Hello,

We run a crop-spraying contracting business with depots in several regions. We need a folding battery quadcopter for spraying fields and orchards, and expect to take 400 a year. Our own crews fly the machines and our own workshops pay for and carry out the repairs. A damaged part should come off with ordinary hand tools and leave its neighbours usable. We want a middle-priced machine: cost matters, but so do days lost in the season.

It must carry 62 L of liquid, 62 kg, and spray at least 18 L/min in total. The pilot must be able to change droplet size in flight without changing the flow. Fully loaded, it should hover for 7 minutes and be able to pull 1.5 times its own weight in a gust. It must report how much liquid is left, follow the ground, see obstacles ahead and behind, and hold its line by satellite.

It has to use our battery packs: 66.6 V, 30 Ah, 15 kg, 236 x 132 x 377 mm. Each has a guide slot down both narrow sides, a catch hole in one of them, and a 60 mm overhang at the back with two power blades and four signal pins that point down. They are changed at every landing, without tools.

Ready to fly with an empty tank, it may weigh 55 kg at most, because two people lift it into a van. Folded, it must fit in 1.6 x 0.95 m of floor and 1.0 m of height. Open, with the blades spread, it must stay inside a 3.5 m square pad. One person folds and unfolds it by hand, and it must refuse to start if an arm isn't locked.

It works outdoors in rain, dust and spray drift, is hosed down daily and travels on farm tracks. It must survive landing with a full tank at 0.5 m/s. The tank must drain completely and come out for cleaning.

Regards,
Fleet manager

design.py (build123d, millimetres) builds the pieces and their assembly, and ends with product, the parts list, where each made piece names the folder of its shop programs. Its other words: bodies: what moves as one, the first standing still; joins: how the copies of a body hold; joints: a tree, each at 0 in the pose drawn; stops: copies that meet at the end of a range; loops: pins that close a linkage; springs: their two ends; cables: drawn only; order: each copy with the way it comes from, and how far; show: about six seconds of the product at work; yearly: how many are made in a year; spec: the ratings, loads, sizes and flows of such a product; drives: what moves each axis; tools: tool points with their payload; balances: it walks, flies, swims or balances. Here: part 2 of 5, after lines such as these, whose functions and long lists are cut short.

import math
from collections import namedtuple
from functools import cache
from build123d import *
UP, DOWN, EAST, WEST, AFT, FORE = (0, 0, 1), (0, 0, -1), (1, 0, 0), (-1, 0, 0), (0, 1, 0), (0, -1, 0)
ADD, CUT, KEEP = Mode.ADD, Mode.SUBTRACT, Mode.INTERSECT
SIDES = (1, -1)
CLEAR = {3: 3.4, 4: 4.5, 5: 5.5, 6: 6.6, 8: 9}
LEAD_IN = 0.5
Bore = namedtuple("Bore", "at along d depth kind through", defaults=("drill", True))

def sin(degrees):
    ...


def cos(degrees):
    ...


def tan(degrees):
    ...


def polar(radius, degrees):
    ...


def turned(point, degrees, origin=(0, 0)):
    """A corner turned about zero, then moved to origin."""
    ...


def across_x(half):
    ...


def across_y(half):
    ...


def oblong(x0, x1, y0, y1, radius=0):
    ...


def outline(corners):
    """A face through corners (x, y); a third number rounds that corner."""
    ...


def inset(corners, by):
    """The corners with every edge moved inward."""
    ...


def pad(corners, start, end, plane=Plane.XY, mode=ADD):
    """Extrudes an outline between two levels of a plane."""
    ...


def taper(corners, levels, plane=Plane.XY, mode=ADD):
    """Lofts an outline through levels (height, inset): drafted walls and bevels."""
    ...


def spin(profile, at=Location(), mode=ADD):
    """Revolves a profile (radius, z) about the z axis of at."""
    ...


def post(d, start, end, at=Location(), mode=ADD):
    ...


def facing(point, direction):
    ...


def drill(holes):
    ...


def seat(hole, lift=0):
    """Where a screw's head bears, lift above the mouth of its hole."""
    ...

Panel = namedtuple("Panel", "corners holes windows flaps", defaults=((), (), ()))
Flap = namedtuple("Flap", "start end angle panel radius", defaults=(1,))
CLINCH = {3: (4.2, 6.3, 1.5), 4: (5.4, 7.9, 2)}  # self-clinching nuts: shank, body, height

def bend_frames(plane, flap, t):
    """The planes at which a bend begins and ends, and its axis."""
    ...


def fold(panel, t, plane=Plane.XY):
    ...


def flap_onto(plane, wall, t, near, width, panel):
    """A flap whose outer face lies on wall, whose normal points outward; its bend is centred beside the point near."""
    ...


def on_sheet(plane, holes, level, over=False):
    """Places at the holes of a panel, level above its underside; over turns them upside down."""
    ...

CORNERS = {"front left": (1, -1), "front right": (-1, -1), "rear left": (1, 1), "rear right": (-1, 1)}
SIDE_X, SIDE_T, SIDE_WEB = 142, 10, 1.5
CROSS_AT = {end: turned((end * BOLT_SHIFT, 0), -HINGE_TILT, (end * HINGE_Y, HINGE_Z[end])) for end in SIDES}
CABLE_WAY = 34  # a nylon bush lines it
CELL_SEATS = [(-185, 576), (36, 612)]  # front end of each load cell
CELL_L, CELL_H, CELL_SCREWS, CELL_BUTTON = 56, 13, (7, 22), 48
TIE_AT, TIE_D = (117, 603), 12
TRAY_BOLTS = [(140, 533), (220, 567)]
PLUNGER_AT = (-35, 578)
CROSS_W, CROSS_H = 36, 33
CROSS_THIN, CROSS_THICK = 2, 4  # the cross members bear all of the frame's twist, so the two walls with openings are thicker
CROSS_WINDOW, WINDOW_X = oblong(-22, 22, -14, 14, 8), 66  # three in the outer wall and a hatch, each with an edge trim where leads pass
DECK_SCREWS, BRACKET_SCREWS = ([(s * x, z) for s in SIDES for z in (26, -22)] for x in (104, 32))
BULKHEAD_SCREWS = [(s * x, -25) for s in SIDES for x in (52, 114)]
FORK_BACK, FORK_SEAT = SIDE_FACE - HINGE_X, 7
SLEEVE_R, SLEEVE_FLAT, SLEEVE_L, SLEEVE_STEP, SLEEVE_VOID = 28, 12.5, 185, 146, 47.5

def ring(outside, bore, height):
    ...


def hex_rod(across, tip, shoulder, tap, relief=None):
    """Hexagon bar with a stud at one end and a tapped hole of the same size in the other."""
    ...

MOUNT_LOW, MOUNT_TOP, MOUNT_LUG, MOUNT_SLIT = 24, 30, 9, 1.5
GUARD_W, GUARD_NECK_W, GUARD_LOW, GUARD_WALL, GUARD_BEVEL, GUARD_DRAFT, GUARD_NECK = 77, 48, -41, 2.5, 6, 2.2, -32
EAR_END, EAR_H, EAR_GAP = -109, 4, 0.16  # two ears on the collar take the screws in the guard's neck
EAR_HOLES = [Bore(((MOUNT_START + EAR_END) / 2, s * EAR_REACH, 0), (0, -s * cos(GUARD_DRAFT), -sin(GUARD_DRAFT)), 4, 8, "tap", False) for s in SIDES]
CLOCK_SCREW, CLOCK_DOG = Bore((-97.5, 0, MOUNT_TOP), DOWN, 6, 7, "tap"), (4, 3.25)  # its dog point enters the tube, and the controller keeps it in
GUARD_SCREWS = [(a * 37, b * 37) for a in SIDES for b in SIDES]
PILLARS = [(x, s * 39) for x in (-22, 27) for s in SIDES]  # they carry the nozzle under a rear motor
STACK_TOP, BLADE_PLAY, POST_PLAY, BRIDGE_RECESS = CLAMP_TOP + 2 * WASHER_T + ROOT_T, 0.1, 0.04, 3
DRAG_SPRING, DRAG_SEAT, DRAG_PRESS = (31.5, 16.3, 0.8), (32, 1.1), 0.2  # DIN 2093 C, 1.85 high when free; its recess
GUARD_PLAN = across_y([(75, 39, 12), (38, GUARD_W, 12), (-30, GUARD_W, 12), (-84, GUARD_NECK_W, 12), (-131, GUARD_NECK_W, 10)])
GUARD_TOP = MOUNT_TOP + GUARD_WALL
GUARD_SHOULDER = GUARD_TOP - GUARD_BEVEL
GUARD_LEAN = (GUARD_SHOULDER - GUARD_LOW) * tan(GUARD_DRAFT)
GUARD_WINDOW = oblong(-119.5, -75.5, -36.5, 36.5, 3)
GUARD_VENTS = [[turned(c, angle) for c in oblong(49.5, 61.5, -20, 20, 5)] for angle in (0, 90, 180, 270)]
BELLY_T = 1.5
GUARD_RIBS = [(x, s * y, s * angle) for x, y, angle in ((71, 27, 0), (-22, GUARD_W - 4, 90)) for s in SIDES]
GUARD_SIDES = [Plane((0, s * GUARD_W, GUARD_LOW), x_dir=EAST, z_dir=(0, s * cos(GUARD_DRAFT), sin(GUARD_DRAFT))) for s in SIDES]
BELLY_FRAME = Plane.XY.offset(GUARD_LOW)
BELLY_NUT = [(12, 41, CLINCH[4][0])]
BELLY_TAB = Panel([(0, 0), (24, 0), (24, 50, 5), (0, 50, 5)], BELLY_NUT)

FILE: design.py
BELLY_TABS = [flap_onto(BELLY_FRAME, side.offset(-GUARD_WALL), BELLY_T, (0, s * 70), 24, BELLY_TAB) for s, side in zip(SIDES, GUARD_SIDES)]
BELLY_TAB_PLANES = [bend_frames(BELLY_FRAME, tab, BELLY_T)[1] for tab in BELLY_TABS]
GUARD_HOLES = [Bore(tuple(p.from_local_coords((*BELLY_NUT[0][:2], -GUARD_WALL))), tuple(p.z_dir), CLEAR[4], GUARD_WALL) for p in BELLY_TAB_PLANES] + [
    Bore(tuple(seat(hole, GUARD_WALL + EAR_GAP).position), hole.along, CLEAR[4], GUARD_WALL) for hole in EAR_HOLES]


def guard_body(wall, low=GUARD_LOW):
    with BuildPart() as body:
        taper(GUARD_PLAN, [(low, wall + (low - GUARD_LOW) * tan(GUARD_DRAFT)), (GUARD_SHOULDER - 0.4 * wall, GUARD_LEAN + wall), (GUARD_TOP - wall, GUARD_LEAN + GUARD_BEVEL + 0.4 * wall)])
    return body.part


def guard_notches():
    """The way in for the tube, and the step in the rim under the neck."""
    with BuildPart() as notches:
        pad(across_x([(29.5, GUARD_LOW - 5), (25.5, 25.5, 24)]), -170, -113, Plane.YZ)
        pad([(-96, GUARD_LOW - 5), (-90, GUARD_NECK), (-68, GUARD_NECK), (-56, GUARD_LOW - 5)], -120, 120, Plane.XZ)
    return notches.part


def guard_moulding():
    with BuildPart() as hollow:
        add(guard_body(GUARD_WALL, GUARD_LOW - 1))
        for x, y, angle in GUARD_RIBS:  # seats of the belly plate
            taper(oblong(-4, 8, -0.5, 0.5), [(GUARD_LOW + BELLY_T, 0), (GUARD_TOP, -0.66)], Plane(Pos(x, y) * Rot(0, 0, angle)), CUT)
    with BuildPart() as guard:
        add(guard_body(0))
        add([hollow.part, guard_notches()], mode=CUT)
        post(92, MOUNT_LOW, GUARD_TOP, mode=CUT)
        for window in [GUARD_WINDOW] + GUARD_VENTS:
            pad(window, MOUNT_TOP - 0.1, GUARD_TOP, mode=CUT)
        drill([Bore((*p, GUARD_TOP), DOWN, CLEAR[4], GUARD_WALL) for p in GUARD_SCREWS])
    return guard.part


def drilled(moulding, holes):
    with BuildPart() as piece:
        add(moulding)
        drill(holes)
    return piece.part


def make_motor_guard():
    return drilled(guard_moulding(), GUARD_HOLES)


HOSE_D, HOSE_X, GROMMET_D = 8, 38, 12
BELLY_WAYS = [(0, 0), (HOSE_X, 0)]
BELLY_EDGE = BELLY_TABS[0].start[1]
BELLY_PLATE = Panel(
    across_y([(71.8, 37.5, 8), (38.5, BELLY_EDGE, 8), (-30, BELLY_EDGE, 8), (-56, 58, 4)]),
    [(*p, CLEAR[4]) for p in PILLARS] + [(*p, GROMMET_D) for p in BELLY_WAYS],
    [oblong(-24, 30, s * y - 3, s * y + 3, 3) for s in SIDES for y in (51, 61)], BELLY_TABS)


def make_belly_plate():
    with BuildPart() as plate:
        fold(BELLY_PLATE, BELLY_T, BELLY_FRAME)
    return plate.part


PILLAR_HEX, PILLAR_L, PILLAR_STUD = 8, MOUNT_LOW - GUARD_LOW - BELLY_T, 5.6
PILLAR_RELIEF = (3, 1.5)  # diameter and width of the groove behind the stud's thread, which lets the shoulder seat on the mount
PILLAR_TAP = Bore((0, 0, PILLAR_L), DOWN, 4, 10, "tap", False)


def make_nozzle_pillar():
    return hex_rod(PILLAR_HEX, -PILLAR_STUD, 0, PILLAR_TAP, PILLAR_RELIEF)


# ---------------------------------------------------------------- spray nozzle (in the pod's frame)

STALK_D, STALK_WALL, STALK_TOP, STALK_END = 28, 2, -70, -224
STALK_SCREWS = (-102, -211)
HANGER_T, HANGER_WALL, HANGER_FOOT, HANGER_END, HANGER_BOSS = 3, 2.5, -96, -109, 17.3
HANGER_PLAN = (oblong(-52, 62, -35, 35, 9), oblong(-24, 24, -24, 24, 9))
HANGER_FLANGE, HANGER_HOSE_WAY = oblong(-55, 64, -45, 45, 9), [(0, HANGER_END), (8.4, HANGER_END), (4.8, GUARD_LOW), (0, GUARD_LOW)]
HANGER_HOLE = Bore((0, HANGER_BOSS, STALK_SCREWS[0]), FORE, CLEAR[4], 4)


def hanger_body(wall):
    with BuildPart() as body:
        loft([Plane.XY.offset(z) * outline(inset(plan, 1.15 * wall)) for z, plan in zip((GUARD_LOW + 0.1 * wall, HANGER_FOOT + wall), HANGER_PLAN)], ruled=True)
    return body.part


def hanger_moulding():
    with BuildPart() as hanger:
        add(hanger_body(0))
        pad(HANGER_FLANGE, GUARD_LOW - HANGER_T, GUARD_LOW)
        add(hanger_body(HANGER_WALL), mode=CUT)
        taper(oblong(-HANGER_BOSS, HANGER_BOSS, -HANGER_BOSS, HANGER_BOSS, 13), [(HANGER_END, 0.1), (HANGER_FOOT + 1, -0.1)])
        spin([(0, HANGER_FOOT + 1), (HANGER_BOSS, HANGER_FOOT + 1), (HANGER_BOSS - 0.6, STALK_TOP + HANGER_WALL), (0, STALK_TOP + HANGER_WALL)])
        spin([(0, HANGER_END), (STALK_D / 2 + 0.42, HANGER_END), (STALK_D / 2 + 0.04, STALK_TOP), (10, STALK_TOP), (10, GUARD_LOW), (0, GUARD_LOW)], mode=CUT)
        spin(HANGER_HOSE_WAY, Pos(HOSE_X, 0), CUT)
        drill([Bore((*p, GUARD_LOW), DOWN, CLEAR[4], HANGER_T) for p in PILLARS])
    return hanger.part


def make_nozzle_hanger():
    return drilled(hanger_moulding(), [HANGER_HOLE])


STALK_HOLES = [Bore((0, STALK_D / 2, z), FORE, 3.3, STALK_WALL + 0.5) for z in STALK_SCREWS]  # for tapping screws


def make_nozzle_stalk():
    with BuildPart() as stalk:
        spin(oblong(STALK_D / 2 - STALK_WALL, STALK_D / 2, STALK_END, STALK_TOP))
        drill(STALK_HOLES)
    return stalk.part


NOZZLE_TOP, NOZZLE_END, NOZZLE_D, SPINNER_D, SPINNER_L, SPINNER_SHAFT = -205, -303, 54, 42, 58, 6
NOZZLE_OUTSIDE = [(HANGER_BOSS - 1, NOZZLE_TOP), (HANGER_BOSS, NOZZLE_TOP - 1), (HANGER_BOSS, NOZZLE_TOP - 11), (NOZZLE_D / 2, NOZZLE_TOP - 25, 4), (NOZZLE_D / 2, NOZZLE_END)]
NOZZLE_INSIDE = [(STALK_D / 2 + 0.6, NOZZLE_TOP), (STALK_D / 2 + 0.1, NOZZLE_TOP - LEAD_IN), (STALK_D / 2 + 0.1, STALK_END), (12, STALK_END), (12, NOZZLE_TOP - 26),
                 (SPINNER_D / 2 + 0.1, NOZZLE_TOP - 33), (SPINNER_D / 2 + 0.1, NOZZLE_END + LEAD_IN), (SPINNER_D / 2 + 0.6, NOZZLE_END)]
HEAD_SCREWS = [polar(24, 60 + 120 * k) for k in range(3)]
NOZZLE_HOLES = [Bore((*p, NOZZLE_END), UP, 3, 8, "tap", False) for p in HEAD_SCREWS] + [Bore((0, HANGER_BOSS, STALK_SCREWS[1]), FORE, CLEAR[4], 4)]


def make_nozzle_housing():
    with BuildPart() as housing:
        spin(NOZZLE_OUTSIDE + NOZZLE_INSIDE[::-1])
        drill(NOZZLE_HOLES)
    return housing.part


HEAD_END, HEAD_LUG, HEAD_CHAMBER, HEAD_FEED = -324, 52, (5.2, 13, 12), -317  # chamber: radii and depth
HEAD_PLAN = across_y([(HEAD_LUG, 9, 3), (30, 9, 5.5), (26, 20, 10), (13, 30, 25), (-13, 30, 25), (-26, 20, 10), (-30, 6, 5.5), (-42, 5, 4)])
SPINNER_SCREWS = [(0, s * 18) for s in SIDES]
HEAD_SEAT, INLET_D = 14, 9.73  # G1/8 port
HEAD_TOP_HOLES = [Bore((0, 0, NOZZLE_END), DOWN, 16, 7, "flat", False), Bore((0, 0, NOZZLE_END), DOWN, SPINNER_SHAFT + 1, NOZZLE_END - HEAD_END),
                  Bore((HOSE_X, 0, NOZZLE_END), DOWN, INLET_D, 9.5, "tap", False), Bore((HOSE_X, 0, NOZZLE_END), DOWN, 7, NOZZLE_END - HEAD_FEED, "drill", False)]
HEAD_BOLT_HOLES = [Bore((*p, HEAD_END), UP, d, depth, kind, kind == "drill") for p in HEAD_SCREWS + SPINNER_SCREWS
                   for d, depth, kind in ((CLEAR[3], NOZZLE_END - HEAD_END, "drill"), (6, NOZZLE_END - HEAD_END - HEAD_SEAT, "flat"))]
HEAD_CROSS_HOLES = [Bore((HEAD_LUG, 0, HEAD_FEED), WEST, 6.8, HEAD_LUG - HEAD_CHAMBER[1] + 1), Bore((HEAD_LUG, 0, HEAD_FEED), WEST, 8, 10.5, "tap", False)]


def make_feed_head():
    inner, outer, depth = HEAD_CHAMBER
    with BuildPart() as head:
        pad(HEAD_PLAN, HEAD_END, NOZZLE_END)
        spin(oblong(inner, outer, HEAD_END, HEAD_END + depth), mode=CUT)
        drill(HEAD_TOP_HOLES + HEAD_BOLT_HOLES + HEAD_CROSS_HOLES)
    return head.part


DISC_D, DISC_LOW, DISC_T, DISC_RIBS, DISC_HUB, SHAFT_FLAT = 58, -333, 2, 24, 7.5, 2.5
DISC_PROFILE = [(CLEAR[3] / 2, DISC_LOW), (16, DISC_LOW), (DISC_D / 2, DISC_LOW + 3), (DISC_D / 2, DISC_LOW + 3 + DISC_T), (16, DISC_LOW + DISC_T), (5.2, DISC_LOW + DISC_T),
                (5, DISC_LOW + DISC_HUB), (CLEAR[3] / 2, DISC_LOW + DISC_HUB)]


def d_shaft(d, start, end, mode):
    with BuildSketch(Plane.XY.offset(start)) as section:
        Circle(d / 2)
        with Locations((SHAFT_FLAT + d / 2 - SPINNER_SHAFT / 2 + 5, 0)):
            Rectangle(10, 10, mode=CUT)
    extrude(section.sketch, end - start, mode=mode)


def make_spray_disc():
    with BuildPart() as disc:
        spin(DISC_PROFILE)
        for k in range(DISC_RIBS):
            pad([(17, DISC_LOW + 1), (DISC_D / 2 - 0.5, DISC_LOW + 4), (DISC_D / 2 - 0.5, DISC_LOW + 6.5), (17, DISC_LOW + 4.2)], -0.6, 0.6, Plane(Rot(0, 0, 360 / DISC_RIBS * k) * Plane.XZ.location))
        d_shaft(SPINNER_SHAFT + 0.1, DISC_LOW + DISC_T, DISC_LOW + DISC_HUB, CUT)
    return disc.part


# ---------------------------------------------------------------- tank

TANK_WALL, TANK_ROUND = 3, 8
TANK_FLOOR, TANK_W, TANK_FRONT, TANK_BACK, TANK_RIDGE, ROOF_SLOPE = 118, 136, -208, 105, 842, 10
TANK_FOOT, FOOT_LIFT, FOOT_CUP = (16, 26, 6), CELL_H + 1, (3, 12)  # four welded feet, whose cups centre the tank on the cells' cones
TANK_SEATS = [z + FOOT_LIFT + TANK_FOOT[2] for _, z in CELL_SEATS]
TANK_LOW_PLAN = across_x([(100, TANK_FRONT), (TANK_W, -160), (TANK_W, 68), (100, TANK_BACK)])
TANK_LOW_FRONT = across_x([(96, TANK_FLOOR), (TANK_W + 10, TANK_FLOOR + 50), (TANK_W + 10, 680)])
TANK_LOW_SIDE = [(-188, TANK_FLOOR), (48, TANK_FLOOR), (TANK_BACK + 10, 190), (TANK_BACK + 10, 680), (TANK_FRONT - 10, 680), (TANK_FRONT - 10, 190)]
TANK_TOP_PLAN = across_x([(110, -277), (188, -172), (188, 70), (154, TANK_BACK)])
TANK_TOP_FRONT = across_x([(160, TANK_SEATS[0] - 8), (198, 724), (198, TANK_RIDGE - 198 * tan(ROOF_SLOPE)), (0, TANK_RIDGE)])
TANK_TOP_SIDE = [(-226, TANK_SEATS[0]), (-100, TANK_SEATS[0]), (20, TANK_SEATS[1]), (120, TANK_SEATS[1]), (120, 860), (-148, 860), (-290, 768), (-290, 700)]
TANK_DENTS = [(oblong(-122, -4, 232, 436, 16), TANK_W, 5), (oblong(-122, -4, 120, 218, 30), TANK_W, 5), (oblong(-128, 130, 660, 788, 24), 188, 4), (oblong(-150, 30, 570, 706, 34), 188, 21)]
TANK_DENTS += [(oblong(-164, 72, z, z + 48, 18), TANK_W, 14) for z in (444, 504)]  # beads keep the full tank from swelling into the frame
LOCK_AT, LOCK_R, LOCK_DEPTH = (PLUNGER_AT[0], PLUNGER_AT[1] + 4), 8.5, 10  # the plungers stand free in these sockets, and stop the tank before it can leave its cones
TANK_BANDS, BAND_DEPTH, TANK_MARK = [(TANK_FRONT, 1, 180, 252)], 5, (40, 305)
TANK_BANDS += [(TANK_BACK, -1, z, z + 36) for z in (340, 465, TIE_AT[1] - 18, 705)]  # they stiffen the back, and one clears the tie bar
BROW, BROW_RIB = Plane((0, -277, 722), x_dir=EAST, z_dir=(0, -cos(14), -sin(14))), 26  # the front is scooped out each side of a rib
NECK = Pos(91, -76, TANK_RIDGE - 91 * tan(ROOF_SLOPE)) * Rot(0, ROOF_SLOPE, 0)
NECK_D, NECK_PITCH, NECK_H, NECK_MOUTH, NECK_ROOT = 164, 4, 42, 143, 4
OUTLET_Y, OUTLET_D, SENSOR_Y, PORT_D, ROOF_HOLE = 8, 20, -40, 12, 133
TANK_OPENINGS = [Bore((0, y, TANK_FLOOR), UP, d + 2, TANK_WALL) for y, d in ((OUTLET_Y, OUTLET_D), (SENSOR_Y, PORT_D))] + [
    Bore(tuple((NECK * Pos(0, 0, NECK_ROOT)).position), tuple(-Plane(NECK).z_dir), ROOF_HOLE, TANK_WALL + 1)]


def tank_block(plan, front, side, wall):
    with BuildPart() as block:
        pad(inset(plan, wall), 0, 900)
        pad(inset(front, wall), -300, 300, Plane.XZ, KEEP)
        pad(inset(side, wall), -300, 300, Plane.YZ, KEEP)
    return block.part


@cache
def tank_body(wall):
    r = NECK_D / 2 - 0.41 * wall
    with BuildPart() as body:
        blocks = [tank_block(*block, TANK_ROUND).solid().offset_3d(None, TANK_ROUND - wall, kind=Kind.ARC)
                  for block in ((TANK_LOW_PLAN, TANK_LOW_FRONT, TANK_LOW_SIDE), (TANK_TOP_PLAN, TANK_TOP_FRONT, TANK_TOP_SIDE))]
        add(blocks)
        fillet(new_edges(*blocks, combined=body.part), TANK_WALL + wall)
        spin([(0, -20), (r + NECK_ROOT, -20), (r + NECK_ROOT, -wall), (r, NECK_ROOT - wall), (0, NECK_ROOT - wall)], NECK)
        for corners, face, depth in TANK_DENTS:
            for s in SIDES:
                taper(corners, [(s * (face + 4), -4 - 1.41 * wall), (s * (face - depth - wall), depth - 0.41 * wall)], Plane.YZ, CUT)
        for s in SIDES:
            spin([(0, -1), (LOCK_R + 6, -1), (LOCK_R + 6, wall), (LOCK_R + wall, wall, 3.5 - wall), (LOCK_R - 0.5 + wall, LOCK_DEPTH + wall, 2 + wall), (0, LOCK_DEPTH + wall)],
                 facing((s * TANK_W, *LOCK_AT), (-s, 0, 0)), CUT)
            taper(oblong(s * BROW_RIB, s * 260, -130, 60), [(16, -16 - 1.41 * wall), (-wall, -0.41 * wall)], BROW, CUT)
        for face, inward, low, high in TANK_BANDS:
            rim, floor = face - inward * BAND_DEPTH, face + inward * BAND_DEPTH
            pad(inset([(rim, low - BAND_DEPTH), (floor, low + BAND_DEPTH), (floor, high - BAND_DEPTH), (rim, high + BAND_DEPTH)][::inward], -wall), -200, 200, Plane.YZ, CUT)
        for s in SIDES * (wall == 0):
            spin([(0, -1), (4.5, -1), (3, 0.6), (0, 0.6)], facing((s * TANK_MARK[0], TANK_FRONT, TANK_MARK[1]), AFT), CUT)
    return body.part


def make_tank():
    with BuildPart() as tank:
        add(tank_body(0))
        add(tank_body(TANK_WALL), mode=CUT)
        drill(TANK_OPENINGS)
    return tank.part


def make_tank_foot():
    (width, length, height), (hole, mouth) = TANK_FOOT, FOOT_CUP
    with BuildPart() as foot:
        pad(oblong(-width / 2, width / 2, -length / 2, length / 2), 0, height)
        spin([(0, 0), (mouth / 2, 0), (hole / 2, (mouth - hole) / 2), (hole / 2, height), (0, height)], mode=CUT)
    return foot.part


NECK_PILOT, NECK_THREAD, NECK_THROAT, NECK_FOOT = 159, (5, 34), 127, NECK_ROOT - TANK_WALL
NECK_INSIDE = [(NECK_MOUTH / 2, NECK_H), (NECK_MOUTH / 2, NECK_ROOT + 6), (NECK_THROAT / 2, NECK_ROOT + 2), (NECK_THROAT / 2, NECK_FOOT)]
NECK_SPIGOT = [(ROOF_HOLE / 2 - 0.5, NECK_FOOT), (ROOF_HOLE / 2, NECK_FOOT + 1), (ROOF_HOLE / 2, NECK_ROOT)]
NECK_OUTSIDE = [(NECK_PILOT / 2, NECK_H), (NECK_PILOT / 2, NECK_THREAD[1] + 2.5), (NECK_D / 2, NECK_THREAD[1]), (NECK_D / 2, NECK_ROOT)]


def make_filler_neck():
    """A threaded ring, spin-welded into the tank's roof"""
    with BuildPart() as neck:
        spin(NECK_INSIDE + NECK_SPIGOT + NECK_OUTSIDE[::-1])
    return neck.part


CAP_LOW, CAP_TOP, CAP_WALL, CAP_GRIPS, CAP_THREAD = 9.5, 47.8, 3, 20, 36
CAP_BORE, CAP_SEAL = (160.2, 159.5), (160, 149, 4)  # the moulded bore at mouth and roof; the sponge seal, which 150 N squeeze by 1.2, is a little large, to stay in it
VENT_STEM, CAP_VENTS = 6, [Bore((*polar(7, 45 + 90 * k), CAP_TOP), DOWN, 3, CAP_WALL) for k in range(4)]  # they let in 20 L of air a minute


def cap_moulding():
    r, roof = NECK_D / 2, CAP_TOP - CAP_WALL
    with BuildPart() as cap:
        spin([(CAP_BORE[0] / 2, CAP_LOW), (r + CAP_WALL + 0.5, CAP_LOW), (r + CAP_WALL - 0.3, CAP_TOP, 2), (VENT_STEM / 2, CAP_TOP), (VENT_STEM / 2, roof), (CAP_BORE[1] / 2, roof)])
        drill(CAP_VENTS)
        for k in range(CAP_GRIPS):
            taper([turned(c, 360 / CAP_GRIPS * k) for c in oblong(r + 1, r + 6.5, -1.8, 1.8, 1.3)], [(CAP_LOW, 0), (CAP_TOP - 2.5, 0.55)])
    return cap.part


def make_filler_cap():
    with BuildPart() as cap:
        add(cap_moulding())
        post(NECK_D, CAP_LOW, CAP_THREAD, mode=CUT)
    return cap.part


def make_cap_seal():
    return ring(*CAP_SEAL)


BASKET_LOW, BASKET_WALL, BASKET_TAPER, BASKET_SLOTS = -30, 1.8, 16, 24


def make_filler_strainer():
    r = NECK_MOUTH / 2 - 1
    with BuildPart() as basket:
        spin([(0, BASKET_LOW), (r - BASKET_TAPER, BASKET_LOW, 4), (r, NECK_H), (r + 3.5, NECK_H), (r + 3.5, NECK_H + BASKET_WALL), (r - BASKET_WALL + 0.2, NECK_H + BASKET_WALL),
              (r - BASKET_TAPER - BASKET_WALL + 0.2, BASKET_LOW + BASKET_WALL, 2.2), (0, BASKET_LOW + BASKET_WALL)])
        with BuildSketch(Plane.XY.offset(BASKET_LOW)):
            with PolarLocations(31, BASKET_SLOTS):
                Rectangle(32, 1.6)
        extrude(amount=BASKET_WALL, mode=CUT)
    return basket.part


# The outlet is worked from outside only: the manifold's flange is screwed hard onto a welded pad, over an O-ring, and its bottom cap gives the filter and drains the tank
GASKET_T, GASKET_SET = 2, 1.7  # free and squeezed
OUTLET_T, OUTLET_RING, OUTLET_GROOVE = 10, (32, 2.5), (31.2, 38, 1.9)
OUTLET_Z, FLANGE_SCREWS = TANK_FLOOR - OUTLET_T, [(a * 18, b * 23) for a in SIDES for b in SIDES]
OUTLET_PAD = Pos(0, OUTLET_Y, OUTLET_Z)
SENSOR_PORT = Bore((0, SENSOR_Y - OUTLET_Y, 0), UP, PORT_D, OUTLET_T, "tap")
OUTLET_HOLES = [Bore((0, 0, 0), UP, OUTLET_D, OUTLET_T), SENSOR_PORT] + [Bore((*p, 0), UP, 3.2, OUTLET_T) for p in FLANGE_SCREWS]


def make_outlet_pad():
    inner, outer, depth = OUTLET_GROOVE
    with BuildPart() as plate:
        pad(oblong(-26, 26, SENSOR_PORT.at[1] - 14, 30, 6), 0, OUTLET_T)
        spin(oblong(inner / 2, outer / 2, 0, depth), mode=CUT)
        drill(OUTLET_HOLES)
    return plate.part


PUMP_Z, UNION_D, UNION_BORE, UNION_PITCH, UNION_THREAD, MANIFOLD_L, DRAIN_L, INLET_BORE = 82, 36, 28.5, 2, 10, 39, 30, 24.6
MANIFOLD, MANIFOLD_SEAT = Pos(0, OUTLET_Y, PUMP_Z), OUTLET_Z - PUMP_Z
FLANGE_W, FLANGE_L, FLANGE_T, FLANGE_DRAFT = 24, 30, 4, 0.3
FLANGE_HOLES = [Bore((*p, MANIFOLD_SEAT - FLANGE_T + 0.2), UP, CLEAR[4], FLANGE_T - 0.2) for p in FLANGE_SCREWS]
STUBS = [(Rot(0, 90, 0), MANIFOLD_L), (Rot(0, -90, 0), MANIFOLD_L), (Rot(180, 0, 0), DRAIN_L)]


def manifold_bores():
    """What the four side cores form: the two pump mouths, the drain and the inlet."""
    cores = []
    for (at, length), root, mouth in zip(STUBS + [(Location(), MANIFOLD_SEAT)], (UNION_BORE - 0.8, UNION_BORE - 0.8, 26.4, INLET_BORE), (UNION_BORE,) * 3 + (INLET_BORE + 0.6,)):
        with BuildPart() as core:
            spin([(0, 0), (root / 2, 0), (mouth / 2, length), (0, length)], at)
        cores.append(core.part)
    return cores


def manifold_moulding(stock=0):
    """With stock on the three stubs, which are turned and threaded."""
    with BuildPart() as manifold:
        post(UNION_D, -MANIFOLD_L, MANIFOLD_L, STUBS[0][0])
        spin([(0, -DRAIN_L), (UNION_D / 2, -DRAIN_L), (UNION_D / 2, UNION_THREAD - DRAIN_L), (16, 0), (16, MANIFOLD_SEAT), (0, MANIFOLD_SEAT)])
        for at, length in STUBS * (stock > 0):
            post(UNION_D + 2 * stock, length - UNION_THREAD, length, at)
        loft([Plane.XZ.offset(y) * outline(oblong(by - FLANGE_W, FLANGE_W - by, MANIFOLD_SEAT - FLANGE_T + by, MANIFOLD_SEAT))
              for y, by in ((-FLANGE_L, FLANGE_DRAFT), (0, 0), (FLANGE_L, FLANGE_DRAFT))], ruled=True)
        add(manifold_bores(), mode=CUT)
    return manifold.part


def make_manifold():
    return drilled(manifold_moulding(), FLANGE_HOLES)


UNION_GASKET, SENSOR_GASKET = (UNION_D - 0.4, 25, GASKET_T), (PORT_D + 7, PORT_D + 0.2, GASKET_T)


def make_union_gasket():
    return ring(*UNION_GASKET)


def make_sensor_gasket():
    return ring(*SENSOR_GASKET)


# ---------------------------------------------------------------- sealed boxes of the two boards

# Each board hangs by its sockets under a metal lid, which closes a moulded tub on a foam gasket.
SEAL_T, SEAL_SET, SEAL_W = 3, 2, 3.4  # foam seals: free, squeezed, width
BOARD, BOARD_T, BOARD_CORNER, BOARD_Z, SOCKET_RISE, LID_T = (156, 66), 2, 3, 9, 13, 2
LID_Z = BOARD_Z + BOARD_T + SOCKET_RISE
TUB_WALL, TUB_FLOOR, TUB_RIM, TUB_PARTING = 2, 4, LID_Z - SEAL_SET, LID_Z - SEAL_SET - 1.5
TUB_PLAN = inset(oblong(-BOARD[0] / 2, BOARD[0] / 2, -BOARD[1] / 2, BOARD[1] / 2, BOARD_CORNER), -TUB_WALL - 1.5)
BOX_SCREWS, BREATHER_AT = [(a * 46, b * 42) for a in SIDES for b in SIDES], (46, -4)
LID_PLAN = across_x(across_y([(34, 38, 4), (41, 46.5, 4), (51, 46.5, 4), (58, 38, 4), (83, 38, 8)]))
BOX_SEAL = inset(TUB_PLAN, (TUB_WALL - SEAL_W) / 2)

# Keyed circular connectors, IP67: thread, pitch, the socket's body and barrel, the nut across flats and its height, the plug's diameter and height.
Connector = namedtuple("Connector", "d pitch body barrel across nut grip height")
SMALL, LARGE = Connector(8, 1, 12, 12, 11, 2.5, 11, 26), Connector(16, 0.75, 20, 14, 20, 3, 19, 38)
CONNECTORS = {"Signal": SMALL, "Power": LARGE, "Trunk": LARGE}
PANEL_PLAY = 0.4
FRONT_PLUGS = {"flight controller": (64, -19, "Trunk"), "camera": (19, -21, "Signal"), "radar": (3, -21, "Signal"), "trunk": (-17, -19, "Trunk"), "avionics": (-64, -19, "Power"),
               "level": (71, 23, "Signal"), "front left cell": (54, 23, "Signal"), "front left controller": (12, 23, "Signal"), "front right controller": (-12, 23, "Signal"),
               "front right cell": (-62, 23, "Signal")}
REAR_PLUGS = {name: (26 * (2.5 - k), 21, "Trunk" if name == "trunk" else "Power")
              for k, name in enumerate(["rear left atomiser", "tank", "inlet", "avionics", "trunk", "rear right atomiser"])} | {name: (19 * (3.5 - k), -25, "Signal")
              for k, name in enumerate(["terrain radar", "flowmeter", "rear left cell", "rear left controller", "rear right controller", "rear right cell", "radar", "antenna"])}


def tub_body(wall):
    with BuildPart() as body:
        taper(TUB_PLAN, [(TUB_FLOOR + wall, wall + 0.3), (TUB_PARTING, wall), (TUB_RIM, wall)] if wall == 0 else [(TUB_FLOOR + wall, wall + 0.3), (TUB_RIM, wall)])
    return body.part


def make_box_tub():
    with BuildPart() as tub:
        add(tub_body(0))
        add(tub_body(TUB_WALL), mode=CUT)
        for x, y in BOX_SCREWS:  # the posts are its feet, and the stops of the lid
            taper(oblong(x - 0.8, x + 0.8, y - math.copysign(6.5, y), y), [(TUB_FLOOR, 0.16), (TUB_PARTING, 0)])
            spin([(0, 0), (3.4, 0), (3.6, TUB_PARTING), (3.55, LID_Z), (0, LID_Z)], Pos(x, y))
            spin([(0, 0), (1.9, 0), (1.7, TUB_PARTING), (1.75, LID_Z), (0, LID_Z)], Pos(x, y), CUT)
    return tub.part


def panel_hole(x, y, kind):
    return x, y, CONNECTORS[kind].d + PANEL_PLAY


FRONT_LID, REAR_LID = (Panel(LID_PLAN, [(*p, CLEAR[3]) for p in BOX_SCREWS + [BREATHER_AT]] + [panel_hole(*plug) for plug in plugs.values()]) for plugs in (FRONT_PLUGS, REAR_PLUGS))


def sheet(panel, t, plane=Plane.XY):
    with BuildPart() as piece:
        fold(panel, t, plane)
    return piece.part


def make_front_lid():
    return sheet(FRONT_LID, LID_T)


def make_rear_lid():
    return sheet(REAR_LID, LID_T)


def make_box_gasket():
    return cover_gasket(BOX_SEAL)


POWER_PIN, POWER_PIN_HOLE = 4, 2.6  # the two heavy pins of a power socket, from its centre


def bare_board(plugs):
    with BuildPart() as board:
        pad(oblong(-BOARD[0] / 2, BOARD[0] / 2, -BOARD[1] / 2, BOARD[1] / 2, BOARD_CORNER), 0, BOARD_T)
        drill([Bore((x, y + s * POWER_PIN, BOARD_T), DOWN, POWER_PIN_HOLE, BOARD_T) for x, y, kind in plugs.values() if kind == "Power" for s in SIDES])
    return board.part


def make_front_board():
    return bare_board(FRONT_PLUGS)


def make_rear_board():
    return bare_board(REAR_PLUGS)


def box_nuts(centre):
    return [(centre[0] + x, centre[1] + y, CLINCH[3][0]) for x, y in BOX_SCREWS]


# ---------------------------------------------------------------- battery bay

TRAY_T, SHEET_T = 2, 1.5
BATTERY_W, BATTERY_FRONT, BATTERY_BACK, BATTERY_LOW, BATTERY_TOP = 118, 126, 258, 388, 765
TRAY_FRONT, TRAY_BACK, TRAY_W = 124, 234, SIDE_X - 2 * TRAY_T
TRAY_FRAME = Plane.XY.offset(BATTERY_LOW - TRAY_T)
TRAY_WALL_Z = BATTERY_LOW + TRAY_T
GUIDE_Y, GUIDE_W, GUIDE_DEPTH, GUIDE_LOW, GUIDE_L, GUIDE_SCREWS = 180, 12, 28, 398, 182, (420, 500)
BATTERY_LOCK = (215, 470)  # a plunger in the tray's left wall keeps the battery down


def tray_wall(side):
    def at(y, z, *more):
        return (TRAY_BACK - y if side > 0 else y - TRAY_FRONT, z - TRAY_WALL_Z, *more)

    edge = ((TRAY_W, TRAY_BACK), (TRAY_W, TRAY_FRONT)) if side > 0 else ((-TRAY_W, TRAY_FRONT), (-TRAY_W, TRAY_BACK))
    return Flap(*edge, 90, Panel(
        [at(TRAY_FRONT, TRAY_WALL_Z), at(TRAY_BACK, TRAY_WALL_Z), at(TRAY_BACK, 590, 6), at(TRAY_FRONT, 560, 6)],
        [at(*p, CLEAR[6]) for p in TRAY_BOLTS] + [at(GUIDE_Y, z, CLEAR[4]) for z in GUIDE_SCREWS] + [at(*BATTERY_LOCK, 10.2)] * (side > 0),
        [[at(*c) for c in oblong(150, 158, 410, 505, 4)]]))


# The flowmeter and the tank's socket are under the tray, so the tank lifts straight out once its plugs and two hoses are pulled
METER_Y, METER_SCREWS = 189, [(a * 34, b * 37) for a in SIDES for b in SIDES]
METER = Plane((0, METER_Y, BATTERY_LOW - TRAY_T), x_dir=EAST, z_dir=DOWN).location
TANK_SOCKET_TAB = Flap((55, TRAY_BACK), (95, TRAY_BACK), -90, Panel([(0, 0), (40, 0), (40, 34, 6), (0, 34, 6)], [panel_hole(20, 19, "Power")]))
BATTERY_TRAY = Panel(oblong(-TRAY_W, TRAY_W, TRAY_FRONT, TRAY_BACK), [(x, METER_Y + y, 3) for x, y in METER_SCREWS],
                     [oblong(x0, x1, 144, 214, 10) for x0, x1 in ((-112, -48), (-22, 22), (48, 112))], [tray_wall(s) for s in SIDES] + [TANK_SOCKET_TAB])


def make_battery_tray():
    with BuildPart() as tray:
        fold(BATTERY_TRAY, TRAY_T, TRAY_FRAME)
    return tray.part


GUIDE_LEAD, GUIDE_TIP, GUIDE_TAPER = 25, 2, 32  # its top slopes sideways, and narrows fore and aft
GUIDE_HOLES = [Bore((GUIDE_DEPTH / 2, 0, z - GUIDE_LOW), WEST, 3.3, 17, "drill", False) for z in GUIDE_SCREWS]


def sawn_guide():
    half = GUIDE_DEPTH / 2
    with BuildPart() as bar:
        pad([(-half, 0), (half, 0), (half, GUIDE_L + half * tan(GUIDE_LEAD)), (-half, GUIDE_L - half * tan(GUIDE_LEAD))], -GUIDE_W / 2, GUIDE_W / 2, Plane.XZ)
    return bar.part


def make_battery_guide():
    half = GUIDE_DEPTH / 2
    with BuildPart() as guide:
        add(sawn_guide())
        pad(across_x([(GUIDE_W / 2, 0), (GUIDE_W / 2, GUIDE_L - GUIDE_TAPER), (GUIDE_TIP / 2, GUIDE_L + half * tan(GUIDE_LEAD))]), -half, half, Plane.YZ, KEEP)
        drill(GUIDE_HOLES)
    return guide.part


# ---------------------------------------------------------------- nose

# The covers are fairings that drain; all that lies under them is sealed in itself.
COVER_WALL = 2.5
# Crowned sections across the nose: y, then three points (x, z) from the middle outward.
HOOD_ROWS = [(-265, 680, 668), (-320, 663, 651), (-370, 641, 626), (-420, 608, 588), (-470, 556, 530), (-522, 476, 446)]  # y, z in the middle, z at x = 170
SHOULDER_ROWS = [(-232, (60, 664), (170, 630), (236, 582)), (-300, (60, 644), (160, 615), (236, 579)), (-368, (60, 610), (150, 594), (236, 566)),
                 (-436, (60, 564), (140, 532), (236, 478)), (-522, (60, 484), (140, 450), (236, 392))]
HOOD_SIDES = [Plane((s * 141, -277, 670), z_dir=(s * 0.87, -0.43, 0.22)) for s in SIDES]

NOSE_LOW, NOSE_BACK, NOSE_BLEND = 442, -280, 8
NOSE_FACETS = [Plane((s * 61, -508, 495), z_dir=(s * 0.605, -0.79, -0.07)) for s in SIDES] + [Plane((0, -508, 495), z_dir=(0, -0.945, -0.327))]
NOSE_EDGE = across_x([(222, NOSE_LOW), (198, 492), (199, 540), (217, 554), (217, 673.2)])  # as seen from ahead
NOSE_DRAFT = [(225, -3), (525, 2.4)]
NOSE_REAR = across_x([(158, NOSE_BACK), (240, -226), (240, -200)])
FRONT_MAST, MAST_D, MAST_TOP = (0, -412), 72, 645
CAMERA_Z, CAMERA_W, CAMERA_H = 466, 112, 38


def crowned(y, points, floor):
    """A section across the aircraft: flat or arched in the middle, curving down to each side."""
    right = [Vector(x, y, z) for x, z in points]
    left = [Vector(-p.X, y, p.Z) for p in right]
    feet = [Vector(p[-1].X, y, floor) for p in (left, right)]
    top = [Edge.make_three_point_arc(left[1], right[0], right[1])] if len(points) == 2 else [
        Edge.make_three_point_arc(*left[::-1]), Edge.make_line(left[0], right[0]), Edge.make_three_point_arc(*right)]
    return Face(Wire([*top, Edge.make_line(right[-1], feet[1]), Edge.make_line(feet[1], feet[0]), Edge.make_line(feet[0], left[-1])]))


def crown(rows, wall, floor):
    """A loft through crowned sections, sunk by a wall measured square to the surface."""
    sections = []
    for k, (y, *points) in enumerate(rows):
        before, after = rows[max(k - 1, 0)], rows[min(k + 1, len(rows) - 1)]
        sunk = []
        for i, (x, z) in enumerate(points):
            along = (after[i + 1][1] - before[i + 1][1]) / (after[0] - before[0])
            a, b = points[max(i - 1, 0)], points[min(i + 1, len(points) - 1)]
            sunk.append((x, z - wall * math.hypot(1, along, (b[1] - a[1]) / (b[0] - a[0]))))
        sections.append(crowned(y, sunk, floor))
    return Solid.make_loft([s.outer_wire() for s in sections])


def nose_body(wall):
    with BuildPart() as hood:
        add(crown([(y, (0, middle), (170, edge)) for y, middle, edge in HOOD_ROWS], wall, 340))
        for plane in HOOD_SIDES:
            split(bisect_by=plane.offset(-wall), keep=Keep.BOTTOM)
        fillet(hood.faces().sort_by(Axis.Z)[-1].edges().sort_by(SortBy.LENGTH)[-2:], NOSE_BLEND - wall)
    with BuildPart() as body:
        add(crown(SHOULDER_ROWS, wall, 330))
        for plane in NOSE_FACETS[:2]:
            split(bisect_by=plane.offset(-wall), keep=Keep.BOTTOM)
        fillet([edge for plane in NOSE_FACETS[:2] for edge in body.faces().filter_by(plane)[0].edges().sort_by(Axis.Z)[-2:]], NOSE_BLEND - wall)
        add(hood.part)
        for plane in NOSE_FACETS:
            split(bisect_by=plane.offset(-wall), keep=Keep.BOTTOM)
    return body.part


def mast_hole():
    with BuildPart() as hole:
        spin([(0, 560), (MAST_D / 2 + 0.3, 560), (MAST_D / 2 + 4.3, 790), (0, 790)], Pos(*FRONT_MAST))
    return hole.part


def capsule(grow):
    return oblong(-CAMERA_W / 2 - grow, CAMERA_W / 2 + grow, CAMERA_Z - CAMERA_H / 2 - grow, CAMERA_Z + CAMERA_H / 2 + grow, CAMERA_H / 2 - 0.5 + grow)


BULKHEAD_FRAME = Plane.XZ.offset(283)
HOOD_NUTS = [(x, 15, CLINCH[3][0]) for x in (7, 25)]
HOOD_TABS = [flap_onto(BULKHEAD_FRAME, side.offset(-COVER_WALL), SHEET_T, (s * 135, 639), 32, Panel([(0, 0), (32, 0), (32, 21, 4), (0, 21, 4)], HOOD_NUTS)) for s, side in zip(SIDES, HOOD_SIDES)]
HOOD_TAB_PLANES = [bend_frames(BULKHEAD_FRAME, tab, SHEET_T)[1] for tab in HOOD_TABS]
NOSE_HOLES = [Bore(tuple(p.from_local_coords((x, y, -COVER_WALL))), tuple(p.z_dir), CLEAR[3], COVER_WALL) for p in HOOD_TAB_PLANES for x, y, _ in HOOD_NUTS]


def nose_moulding():
    with BuildPart() as cover:
        add(nose_body(0))
        add(nose_body(COVER_WALL), mode=CUT)
        taper(NOSE_EDGE, NOSE_DRAFT, Plane.XZ, KEEP)
        pad(NOSE_REAR, 300, 750, mode=CUT)
        add(mast_hole(), mode=CUT)
        pad(capsule(0.5), 470, 520, Plane.XZ, CUT)
    return cover.part


def make_nose_cover():
    return drilled(nose_moulding(), NOSE_HOLES)


UPPER_DECK_Z, UPPER_DECK_W = CROSS_AT[-1][1] + CROSS_H, 126  # it lies flat on the cross member
LEVEL_SOCKET = panel_hole(108, 570, "Signal")


def upper_deck(x, y, *more):
    return (UPPER_DECK_W - x, BULKHEAD_FRAME.origin.Y - 2 * SHEET_T - y, *more)


NOSE_BULKHEAD = Panel(
    [(-UPPER_DECK_W, UPPER_DECK_Z + 2 * SHEET_T), (UPPER_DECK_W, UPPER_DECK_Z + 2 * SHEET_T), (UPPER_DECK_W, 600, 6), HOOD_TABS[0].end, HOOD_TABS[0].start, (112, 663, 4), (0, 668, 50),
     (-112, 663, 4), HOOD_TABS[1].end, HOOD_TABS[1].start, (-UPPER_DECK_W, 600, 6)], [LEVEL_SOCKET], (),
    HOOD_TABS + [Flap((UPPER_DECK_W, UPPER_DECK_Z + 2 * SHEET_T), (-UPPER_DECK_W, UPPER_DECK_Z + 2 * SHEET_T), 90, Panel(
        [upper_deck(*c) for c in across_x([(UPPER_DECK_W, BULKHEAD_FRAME.origin.Y - 2 * SHEET_T), (UPPER_DECK_W, CROSS_AT[-1][0] - CROSS_W, 6)])],
        [upper_deck(x, CROSS_AT[-1][0] + y, CLEAR[4]) for x, y in BULKHEAD_SCREWS]))])


def make_nose_bulkhead():
    with BuildPart() as bulkhead:
        fold(NOSE_BULKHEAD, SHEET_T, BULKHEAD_FRAME)
    return bulkhead.part


MAST_Z, MAST_SCREWS, MAST_CABLE = 556, [polar(22, 90 + 120 * k) for k in range(3)], 20
MAST_H, MAST_THREAD, MAST_FLOOR = MAST_TOP - MAST_Z, 68, 3
MAST_HOLES = [Bore((*p, 0), UP, CLEAR[4], MAST_FLOOR) for p in MAST_SCREWS]


def make_antenna_mast():
    r = MAST_THREAD / 2
    with BuildPart() as mast:
        spin([(MAST_CABLE / 2, 0), (MAST_D / 2, 0), (MAST_D / 2, MAST_H), (r, MAST_H), (r, MAST_H - 12), (r - 0.54, MAST_H - 12), (r - 0.54, MAST_FLOOR, 1), (MAST_CABLE / 2, MAST_FLOOR)])
        drill(MAST_HOLES)
    return mast.part


FOOT_H, FOOT_EDGE = 60, 7


def laid_on(plane, point):
    return tuple(plane.to_local_coords(Vector(point)))[:2]


def deck_cheek(deck, end, side, wall, length, tip, nuts=(), screws=DECK_SCREWS):
    """A deck's side flange, whose outer face lies on wall. It is tip high at its far end; its near end turns in as a foot on the cross member."""
    y, z = CROSS_AT[end]
    face = Plane((0, y + end * CROSS_W, 0), z_dir=(0, -end, 0))
    cheek = flap_onto(deck, wall, SHEET_T, (side * 100, y + end * (CROSS_W + 4 + length / 2)), length, None)
    leaf = bend_frames(deck, cheek, SHEET_T)[1]
    screws = [Vector(x, face.origin.Y, z - end * up) for x, up in screws if x * side > 0]
    foot = flap_onto(leaf, face, SHEET_T, laid_on(leaf, (screws[0] + screws[1]) / 2), FOOT_H, None)
    holes = [(*laid_on(bend_frames(leaf, foot, SHEET_T)[1], screw), CLEAR[4]) for screw in screws]
    reach = max(hole[1] for hole in holes) + FOOT_EDGE
    low, high = sorted(foot[:2], key=lambda corner: corner[1])
    near, far = (0, length) if low[0] < length / 2 else (length, 0)
    corners = [(near, 0), low, high, (high[0] + math.copysign(12, far - near), high[1], 6), (far, tip, 4), (far, 0)]
    nut_holes = [(laid_on(leaf, (side * 100, along, deck.origin.Z))[0], up, CLINCH[3][0]) for along, up in nuts]
    return cheek._replace(panel=Panel(corners, nut_holes, (), [foot._replace(panel=Panel([(0, 0), (FOOT_H, 0), (FOOT_H, reach, 4), (0, reach, 4)], holes))]))


def cheek_edge(cheek):
    """The ends of its bend, from the cross member outward."""
    return sorted(cheek[:2], key=lambda corner: abs(corner[1]))


# The mast stands on a channel of its own, so that it doesn't shake the flight controller
MAST_FRAME = Plane((0, 0, MAST_Z), x_dir=WEST, z_dir=DOWN)
MAST_CHEEKS = [deck_cheek(MAST_FRAME, -1, s, Plane((s * 41, 0, 0), z_dir=(s, 0, 0)), 110, 10, screws=BRACKET_SCREWS) for s in SIDES]
MAST_NUTS = [(x, FRONT_MAST[1] + y, CLINCH[4][0]) for x, y in MAST_SCREWS]
MAST_BRACKET = Panel(across_x(cheek_edge(MAST_CHEEKS[1])), MAST_NUTS + [(*FRONT_MAST, GROMMET_D)], (), MAST_CHEEKS)


def make_mast_bracket():
    return sheet(MAST_BRACKET, SHEET_T, MAST_FRAME)


NOSE_DECK_Z = CAMERA_Z - CAMERA_H / 2 - SHEET_T
NOSE_DECK_FRAME = Plane.XY.offset(NOSE_DECK_Z)
NOSE_CHEEKS = [deck_cheek(NOSE_DECK_FRAME, -1, s, Plane((s * 120, 0, 0), z_dir=(s, 0, 0)), 66, 12) for s in SIDES]
FRONT_BOX_AT = (0, -388)
CAMERA_SCREWS = [(s * 24, -472) for s in SIDES]
CHIN_SCREWS = [(s * 108, -380) for s in SIDES]
RADAR_SCREWS, RADAR_WAY = [(s * 28, y) for s in SIDES for y in (-404, -430)], (0, -429)
DRAIN_D, CHIN_DRAINS = 4, [(0, -366), (0, -474)]


NOSE_DECK = Panel(
    across_x(cheek_edge(NOSE_CHEEKS[0]) + [(50, -484, 6)]),
    box_nuts(FRONT_BOX_AT) + [(*p, CLEAR[3]) for p in CAMERA_SCREWS] + [(*p, CLINCH[4][0]) for p in CHIN_SCREWS + RADAR_SCREWS] + [(*RADAR_WAY, GROMMET_D)], (), NOSE_CHEEKS)


def make_nose_deck():
    with BuildPart() as deck:
        fold(NOSE_DECK, SHEET_T, NOSE_DECK_FRAME)
    return deck.part


TRAY_DEPTH = 9
CHIN_PLAN = across_x([(168, -352, 4), (213, -386, 2), (78, -489, 6)])
CHIN_TOP = NOSE_LOW - SEAL_SET


def pan_body(plan, top, wall):
    with BuildPart() as body:
        taper(plan, [(top - TRAY_DEPTH + wall, 6 + 0.55 * wall), (top + wall, 0.55 * wall)])
    return body.part


def lower_cover(plan, top, deck, screws, ways=()):
    with BuildPart() as cover:
        add(pan_body(plan, top, 0))
        add(pan_body(plan, top, COVER_WALL), mode=CUT)
        for point in screws:
            spin([(0, top - TRAY_DEPTH), (4.6, top - TRAY_DEPTH), (4.3, deck), (0, deck)], Pos(*point))
            spin([(0, top - TRAY_DEPTH), (2.25, top - TRAY_DEPTH), (2.4, deck), (0, deck)], Pos(*point), CUT)
        for x, y, d in ways:
            post(d, top - TRAY_DEPTH, top, Pos(x, y), CUT)
    return cover.part


def cover_gasket(plan):
    with BuildPart() as gasket:
        pad(plan, 0, SEAL_T)
        pad(inset(plan, SEAL_W), 0, SEAL_T, mode=CUT)
    return gasket.part


def make_chin_cover():
    return lower_cover(CHIN_PLAN, CHIN_TOP, NOSE_DECK_Z, CHIN_SCREWS + RADAR_SCREWS, [(*RADAR_WAY, GROMMET_D + 4)] + [(*p, DRAIN_D) for p in CHIN_DRAINS])


def make_chin_gasket():
    return cover_gasket(CHIN_PLAN)


RADAR_SIZE, RADAR_T, RADAR_TILT, RADAR_PITCH = 98, 35, 8, 56
RADAR_FRAME = Plane((0, 0, CHIN_TOP - TRAY_DEPTH), x_dir=EAST, z_dir=DOWN)
RADAR_MIDDLE = (42, 53)
RADAR_NUTS = [(a * RADAR_PITCH / 2, b * RADAR_PITCH / 2) for a in SIDES for b in SIDES]
RADAR_CHEEK = [(0, 0), (42, 0), (42, 6, 2), (14, 22, 20), (4, 84, 2), (-9, 84, 2), (0, 8)]
RADAR_BRACKET = Panel(oblong(-44, 44, 396, 442), [(x, -y, CLEAR[4]) for x, y in RADAR_SCREWS] + [(0, -RADAR_WAY[1], GROMMET_D)], (), [
    Flap((-42, 442), (42, 442), 90 - RADAR_TILT, Panel([(0, 0), (84, 0), (84, 90, 5), (0, 90, 5)], [(RADAR_MIDDLE[0] + x, RADAR_MIDDLE[1] + y, CLEAR[3]) for x, y in RADAR_NUTS] + [(*RADAR_MIDDLE, 16)])),
    Flap((44, 438), (44, 396), 90, Panel(RADAR_CHEEK)), Flap((-44, 396), (-44, 438), 90, Panel([(42 - x, *more) for x, *more in RADAR_CHEEK]))])


def make_radar_bracket():
    with BuildPart() as bracket:
        fold(RADAR_BRACKET, SHEET_T, RADAR_FRAME)
    return bracket.part


# ---------------------------------------------------------------- tail

TAIL_LOW, TAIL_FRONT, TAIL_STEP, TAIL_LEAN, TAIL_BLEND = 584, 268, (338, 663), 6, 12
TAIL_PLAN = across_x([(135, 240), (86, 632, 30), (50, 694, 20)])
TAIL_ROWS = [(230, 716, 696), (400, 704, 680), (540, 687, 654), (630, 672, 630), (705, 640, 592)]  # y, z in the middle, z at x = 140
REAR_MAST, REAR_MAST_D, REAR_MAST_TOP, REAR_STUD = (0, 628), 54, 687, 12
STUD_HOLE = Bore((*REAR_MAST, REAR_MAST_TOP), DOWN, REAR_STUD + 0.5, COVER_WALL)
TAIL_NOTCH = oblong(-34, 34, 230, 322, 6)


def tail_side(side):
    (x0, y0), (x1, y1, _) = TAIL_PLAN[:2]
    out = Vector(side * (y1 - y0), x0 - x1).normalized()
    return Plane((side * x0, y0, TAIL_LOW), z_dir=out * cos(TAIL_LEAN) + Vector(UP) * sin(TAIL_LEAN))


TAIL_DECK_FRAME = Plane.XY.offset(TAIL_LOW)
TAIL_CHEEKS = [deck_cheek(TAIL_DECK_FRAME, 1, s, tail_side(s).offset(-COVER_WALL), 260, 23, [(440, 16), (585, 16)]) for s in SIDES]
TAIL_NUTS = [spot for cheek in TAIL_CHEEKS for spot in on_sheet(bend_frames(TAIL_DECK_FRAME, cheek, SHEET_T)[1], cheek.panel.holes, SHEET_T)]
TAIL_HOLES = [Bore(tuple((nut * Pos(0, 0, -SHEET_T - COVER_WALL)).position), tuple(Plane(nut).z_dir), CLEAR[3], COVER_WALL) for nut in TAIL_NUTS]


def tail_body(wall):
    with BuildPart() as body:
        taper(TAIL_PLAN, [(z, (z - TAIL_LOW) * tan(TAIL_LEAN) + wall / cos(TAIL_LEAN)) for z in (TAIL_LOW - 10, 730)])
        add(crown([(y, (0, middle), (140, edge)) for y, middle, edge in TAIL_ROWS], wall, 540), mode=KEEP)
        fillet(body.faces().sort_by(Axis.Z)[-1].edges().sort_by(Axis.Y)[1:], TAIL_BLEND - wall)
        spin([(0, 640), (REAR_MAST_D / 2 + 1.5 - wall, 640), (REAR_MAST_D / 2 - 1 - wall, REAR_MAST_TOP - wall), (0, REAR_MAST_TOP - wall)], Pos(*REAR_MAST))
    return body.part


def tail_underside():
    """All that lies under the cover's rim, which steps up over the cross member."""
    y, z = TAIL_STEP
    with BuildPart() as under:
        pad([(760, TAIL_LOW), (y + 5, TAIL_LOW), (y, z), (TAIL_FRONT, z), (TAIL_FRONT - 6, 760), (200, 760), (200, 520), (760, 520)], -200, 200, Plane.YZ)
    return under.part


def tail_moulding():
    with BuildPart() as cover:
        add(tail_body(0))
        add([tail_body(COVER_WALL), tail_underside()], mode=CUT)
        pad(TAIL_NOTCH, TAIL_STEP[1], 730, mode=CUT)
    return cover.part


def make_tail_cover():
    return drilled(tail_moulding(), TAIL_HOLES + [STUD_HOLE])


REAR_BOX_AT, TERRAIN_AT, TAIL_DRAINS = (0, 514), (0, 597), [(0, 360), (0, 676)]
TERRAIN_SCREWS = [(s * 27, TERRAIN_AT[1]) for s in SIDES]
MOTOR_OUTLETS = {corner: (side * (WINDOW_X + 10 * end), 402) for corner, (side, end) in CORNERS.items()}  # the mouths of the motors' sockets
OUTLET_SCREWS = [(0, 8), (0, 26)]
OUTLET_FEET = [(x + a, y + b) for x, y in MOTOR_OUTLETS.values() for a, b in OUTLET_SCREWS]
PAN_SCREWS = [(s * x, y) for s in SIDES for x, y in ((88, 372), (52, 610))]
REAR_RADAR_AT = (0, 654)
REAR_RADAR_SCREWS = [(s * 22, REAR_RADAR_AT[1]) for s in SIDES]
TAIL_DECK = Panel(
    across_x(cheek_edge(TAIL_CHEEKS[0]) + [(72, 630, 10), (44, 676, 10)]),
    box_nuts(REAR_BOX_AT) + [(*p, CLINCH[4][0]) for p in PAN_SCREWS] + [(*p, CLEAR[3]) for p in REAR_RADAR_SCREWS + TERRAIN_SCREWS + OUTLET_FEET],
    [oblong(-42, 42, 354, 456, 10), oblong(-66, 66, 484, 544, 10), oblong(-21, 21, TERRAIN_AT[1] - 18, TERRAIN_AT[1] + 18, 4)], TAIL_CHEEKS)


def make_tail_deck():
    with BuildPart() as deck:
        fold(TAIL_DECK, SHEET_T, TAIL_DECK_FRAME)
    return deck.part


PAN_PLAN = across_x([(121, 345, 4)] + TAIL_PLAN[1:3])
PAN_TOP = TAIL_LOW - SEAL_SET


def make_tail_pan():
    return lower_cover(PAN_PLAN, PAN_TOP, TAIL_LOW, PAN_SCREWS, [(*p, DRAIN_D) for p in TAIL_DRAINS])


def make_tail_gasket():
    return cover_gasket(PAN_PLAN)


# ---------------------------------------------------------------- standard parts

CAP_HEAD = {3: (5.5, 2.5), 4: (7, 3), 5: (8.5, 4), 6: (10, 5), 8: (13, 6)}  # ISO 4762: head, key
BUTTON_HEAD = {3: (5.7, 1.65, 2), 4: (7.6, 2.2, 2.5), 5: (9.5, 2.75, 3), 8: (14, 4.4, 5)}  # ISO 7380: head, height, key
PIN_FLANGES = {5: 11.8, 8: 17.8}  # ISO 7380-2


def hexagon(across, start, end, at=Location(), mode=ADD):
    return pad([polar(across / 2 / cos(30), 60 * k) for k in range(6)], start, end, Plane(at), mode)


def shank(d, length):
    return [(0, -length), (0.4 * d, -length), (d / 2, 0.1 * d - length), (d / 2, 0)]


def make_cap_screw(d, length):
    head, key = CAP_HEAD[d]
    with BuildPart() as screw:
        spin(shank(d, length) + [(head / 2, 0), (head / 2, 0.9 * d), (0.45 * head, d), (0, d)])
        hexagon(key, 0.45 * d, d, mode=CUT)
    return screw.part


def make_button_screw(d, length, flange=None):
    head, height, key = BUTTON_HEAD[d]
    with BuildPart() as screw:
        spin(shank(d, length) + [(head / 2, 0), (head / 2, 0.15 * height), (0.42 * head, 0.55 * height), (0.62 * key, height), (0, height)])
        if flange:
            post(flange, 0, 0.35 * height)
        hexagon(key, 0.35 * height, height, mode=CUT)
    return screw.part


def make_tapping_screw(d, length):
    with BuildPart() as screw:
        spin([(0, -length), (0.1 * d, -length), (d / 2, 0.8 * d - length), (d / 2, 0), (0.95 * d, 0), (0.95 * d, 0.48 * d), (0.63 * d, 0.83 * d), (0, 0.83 * d)])
        for angle in (0, 90):
            pad([turned(c, angle) for c in oblong(-0.45 * d, 0.45 * d, -0.4, 0.4)], 0.35 * d, d, mode=CUT)
    return screw.part


def make_set_screw(d, length):
    with BuildPart() as screw:
        spin(shank(d, length) + [(0, 0)])
        hexagon(d / 2, -3, 0, mode=CUT)
    return screw.part


CLOCK_L = 8


def make_clocking_screw():
    (dog, length), r = CLOCK_DOG, CLOCK_SCREW.d / 2
    with BuildPart() as screw:
        spin([(0, -length), (dog / 2 - 0.3, -length), (dog / 2, 0.3 - length), (dog / 2, 0), (r - 0.5, 0), (r, 0.5), (r, CLOCK_L - length), (0, CLOCK_L - length)])
        hexagon(r, CLOCK_L - length - 2, CLOCK_L - length, mode=CUT)
    return screw.part


def make_stud(d, length):
    with BuildPart() as stud:
        spin([(0, 0), (d / 2, 0), (d / 2, length - 0.36), (d / 2 - 0.36, length), (0, length)])
    return stud.part


def make_lock_nut():
    with BuildPart() as nut:
        hexagon(5.5, 0, 2.4)
        spin([(0, 2.4), (2.6, 2.4), (2.2, 4), (0, 4)])
        post(3, 0, 4, mode=CUT)
    return nut.part


def make_drag_spring():
    """Drawn a little higher than it sits."""
    (outside, inside, t), height = DRAG_SPRING, BLADE_PLAY + DRAG_SEAT[1] + DRAG_PRESS
    with BuildPart() as spring:
        spin([(outside / 2, 0), (outside / 2, t), (inside / 2, height), (inside / 2, height - t)])
    return spring.part


def make_o_ring(bore, cord):
    with BuildPart() as seal:
        Torus((bore + cord) / 2, cord / 2)
    return seal.part


def make_clinch_nut(d):
    neck, body, height = CLINCH[d]
    with BuildPart() as nut:
        spin([(d / 2, -0.9), (neck / 2, -0.9), (neck / 2, 0), (body / 2, 0), (body / 2, height), (d / 2, height)])
    return nut.part


THIN_NUT = {10: (16, 5), 12: (18, 6)}  # ISO 4035: across flats, height


def make_thin_nut(d, across, height):
    with BuildPart() as nut:
        hexagon(across, 0, height)
        post(d, 0, height, mode=CUT)
    return nut.part


def make_dowel(d, length):
    r, bevel = d / 2, d / 10
    with BuildPart() as dowel:
        spin([(0, 0), (r - bevel, 0), (r, bevel), (r, length - bevel), (r - bevel, length), (0, length)])
    return dowel.part


def make_spring_pin(d, length):
    """ISO 8752, as driven into its hole."""
    r, wall = d / 2, d / 5
    with BuildPart() as pin:
        spin([(r - wall, 0), (r - wall / 2, 0), (r, wall), (r, length - wall), (r - wall / 2, length), (r - wall, length)])
        pad(oblong(-0.3 * wall, 0.3 * wall, -d, 0), 0, length, mode=CUT)
    return pin.part


def make_disc(d, height):
    with BuildPart() as disc:
        post(d, 0, height)
    return disc.part


WAY_BUSH, MOUTH_BUSH = (CABLE_WAY - 0.1, 30, FORK_SEAT + 2, 3), (SLEEVE_VOID - 0.1, 42, 12, 0)  # outside, bore, length, flange


def make_cable_bush(outside, bore, length, flange):
    """Its rounded lips keep the leads off the metal's edges."""
    r = outside / 2
    with BuildPart() as bush:
        spin([(bore / 2, -length, 1.2), (r, -length, 0.5), *[(r, 0), (r + flange, 0)] * (flange > 0), (r + flange, 2, 0.5), (bore / 2, 2, 2)])
    return bush.part


def make_edge_trim():
    with BuildPart() as trim:
        pad(CROSS_WINDOW, -CROSS_THICK, 0)
        taper(CROSS_WINDOW, [(0, -2.5), (1.5, -1.5)])
        taper(CROSS_WINDOW, [(-CROSS_THICK - 1.5, 0.6), (-CROSS_THICK, -0.7)])
        pad(inset(CROSS_WINDOW, 1.5), -CROSS_THICK - 1.5, 1.5, mode=CUT)
    return trim.part
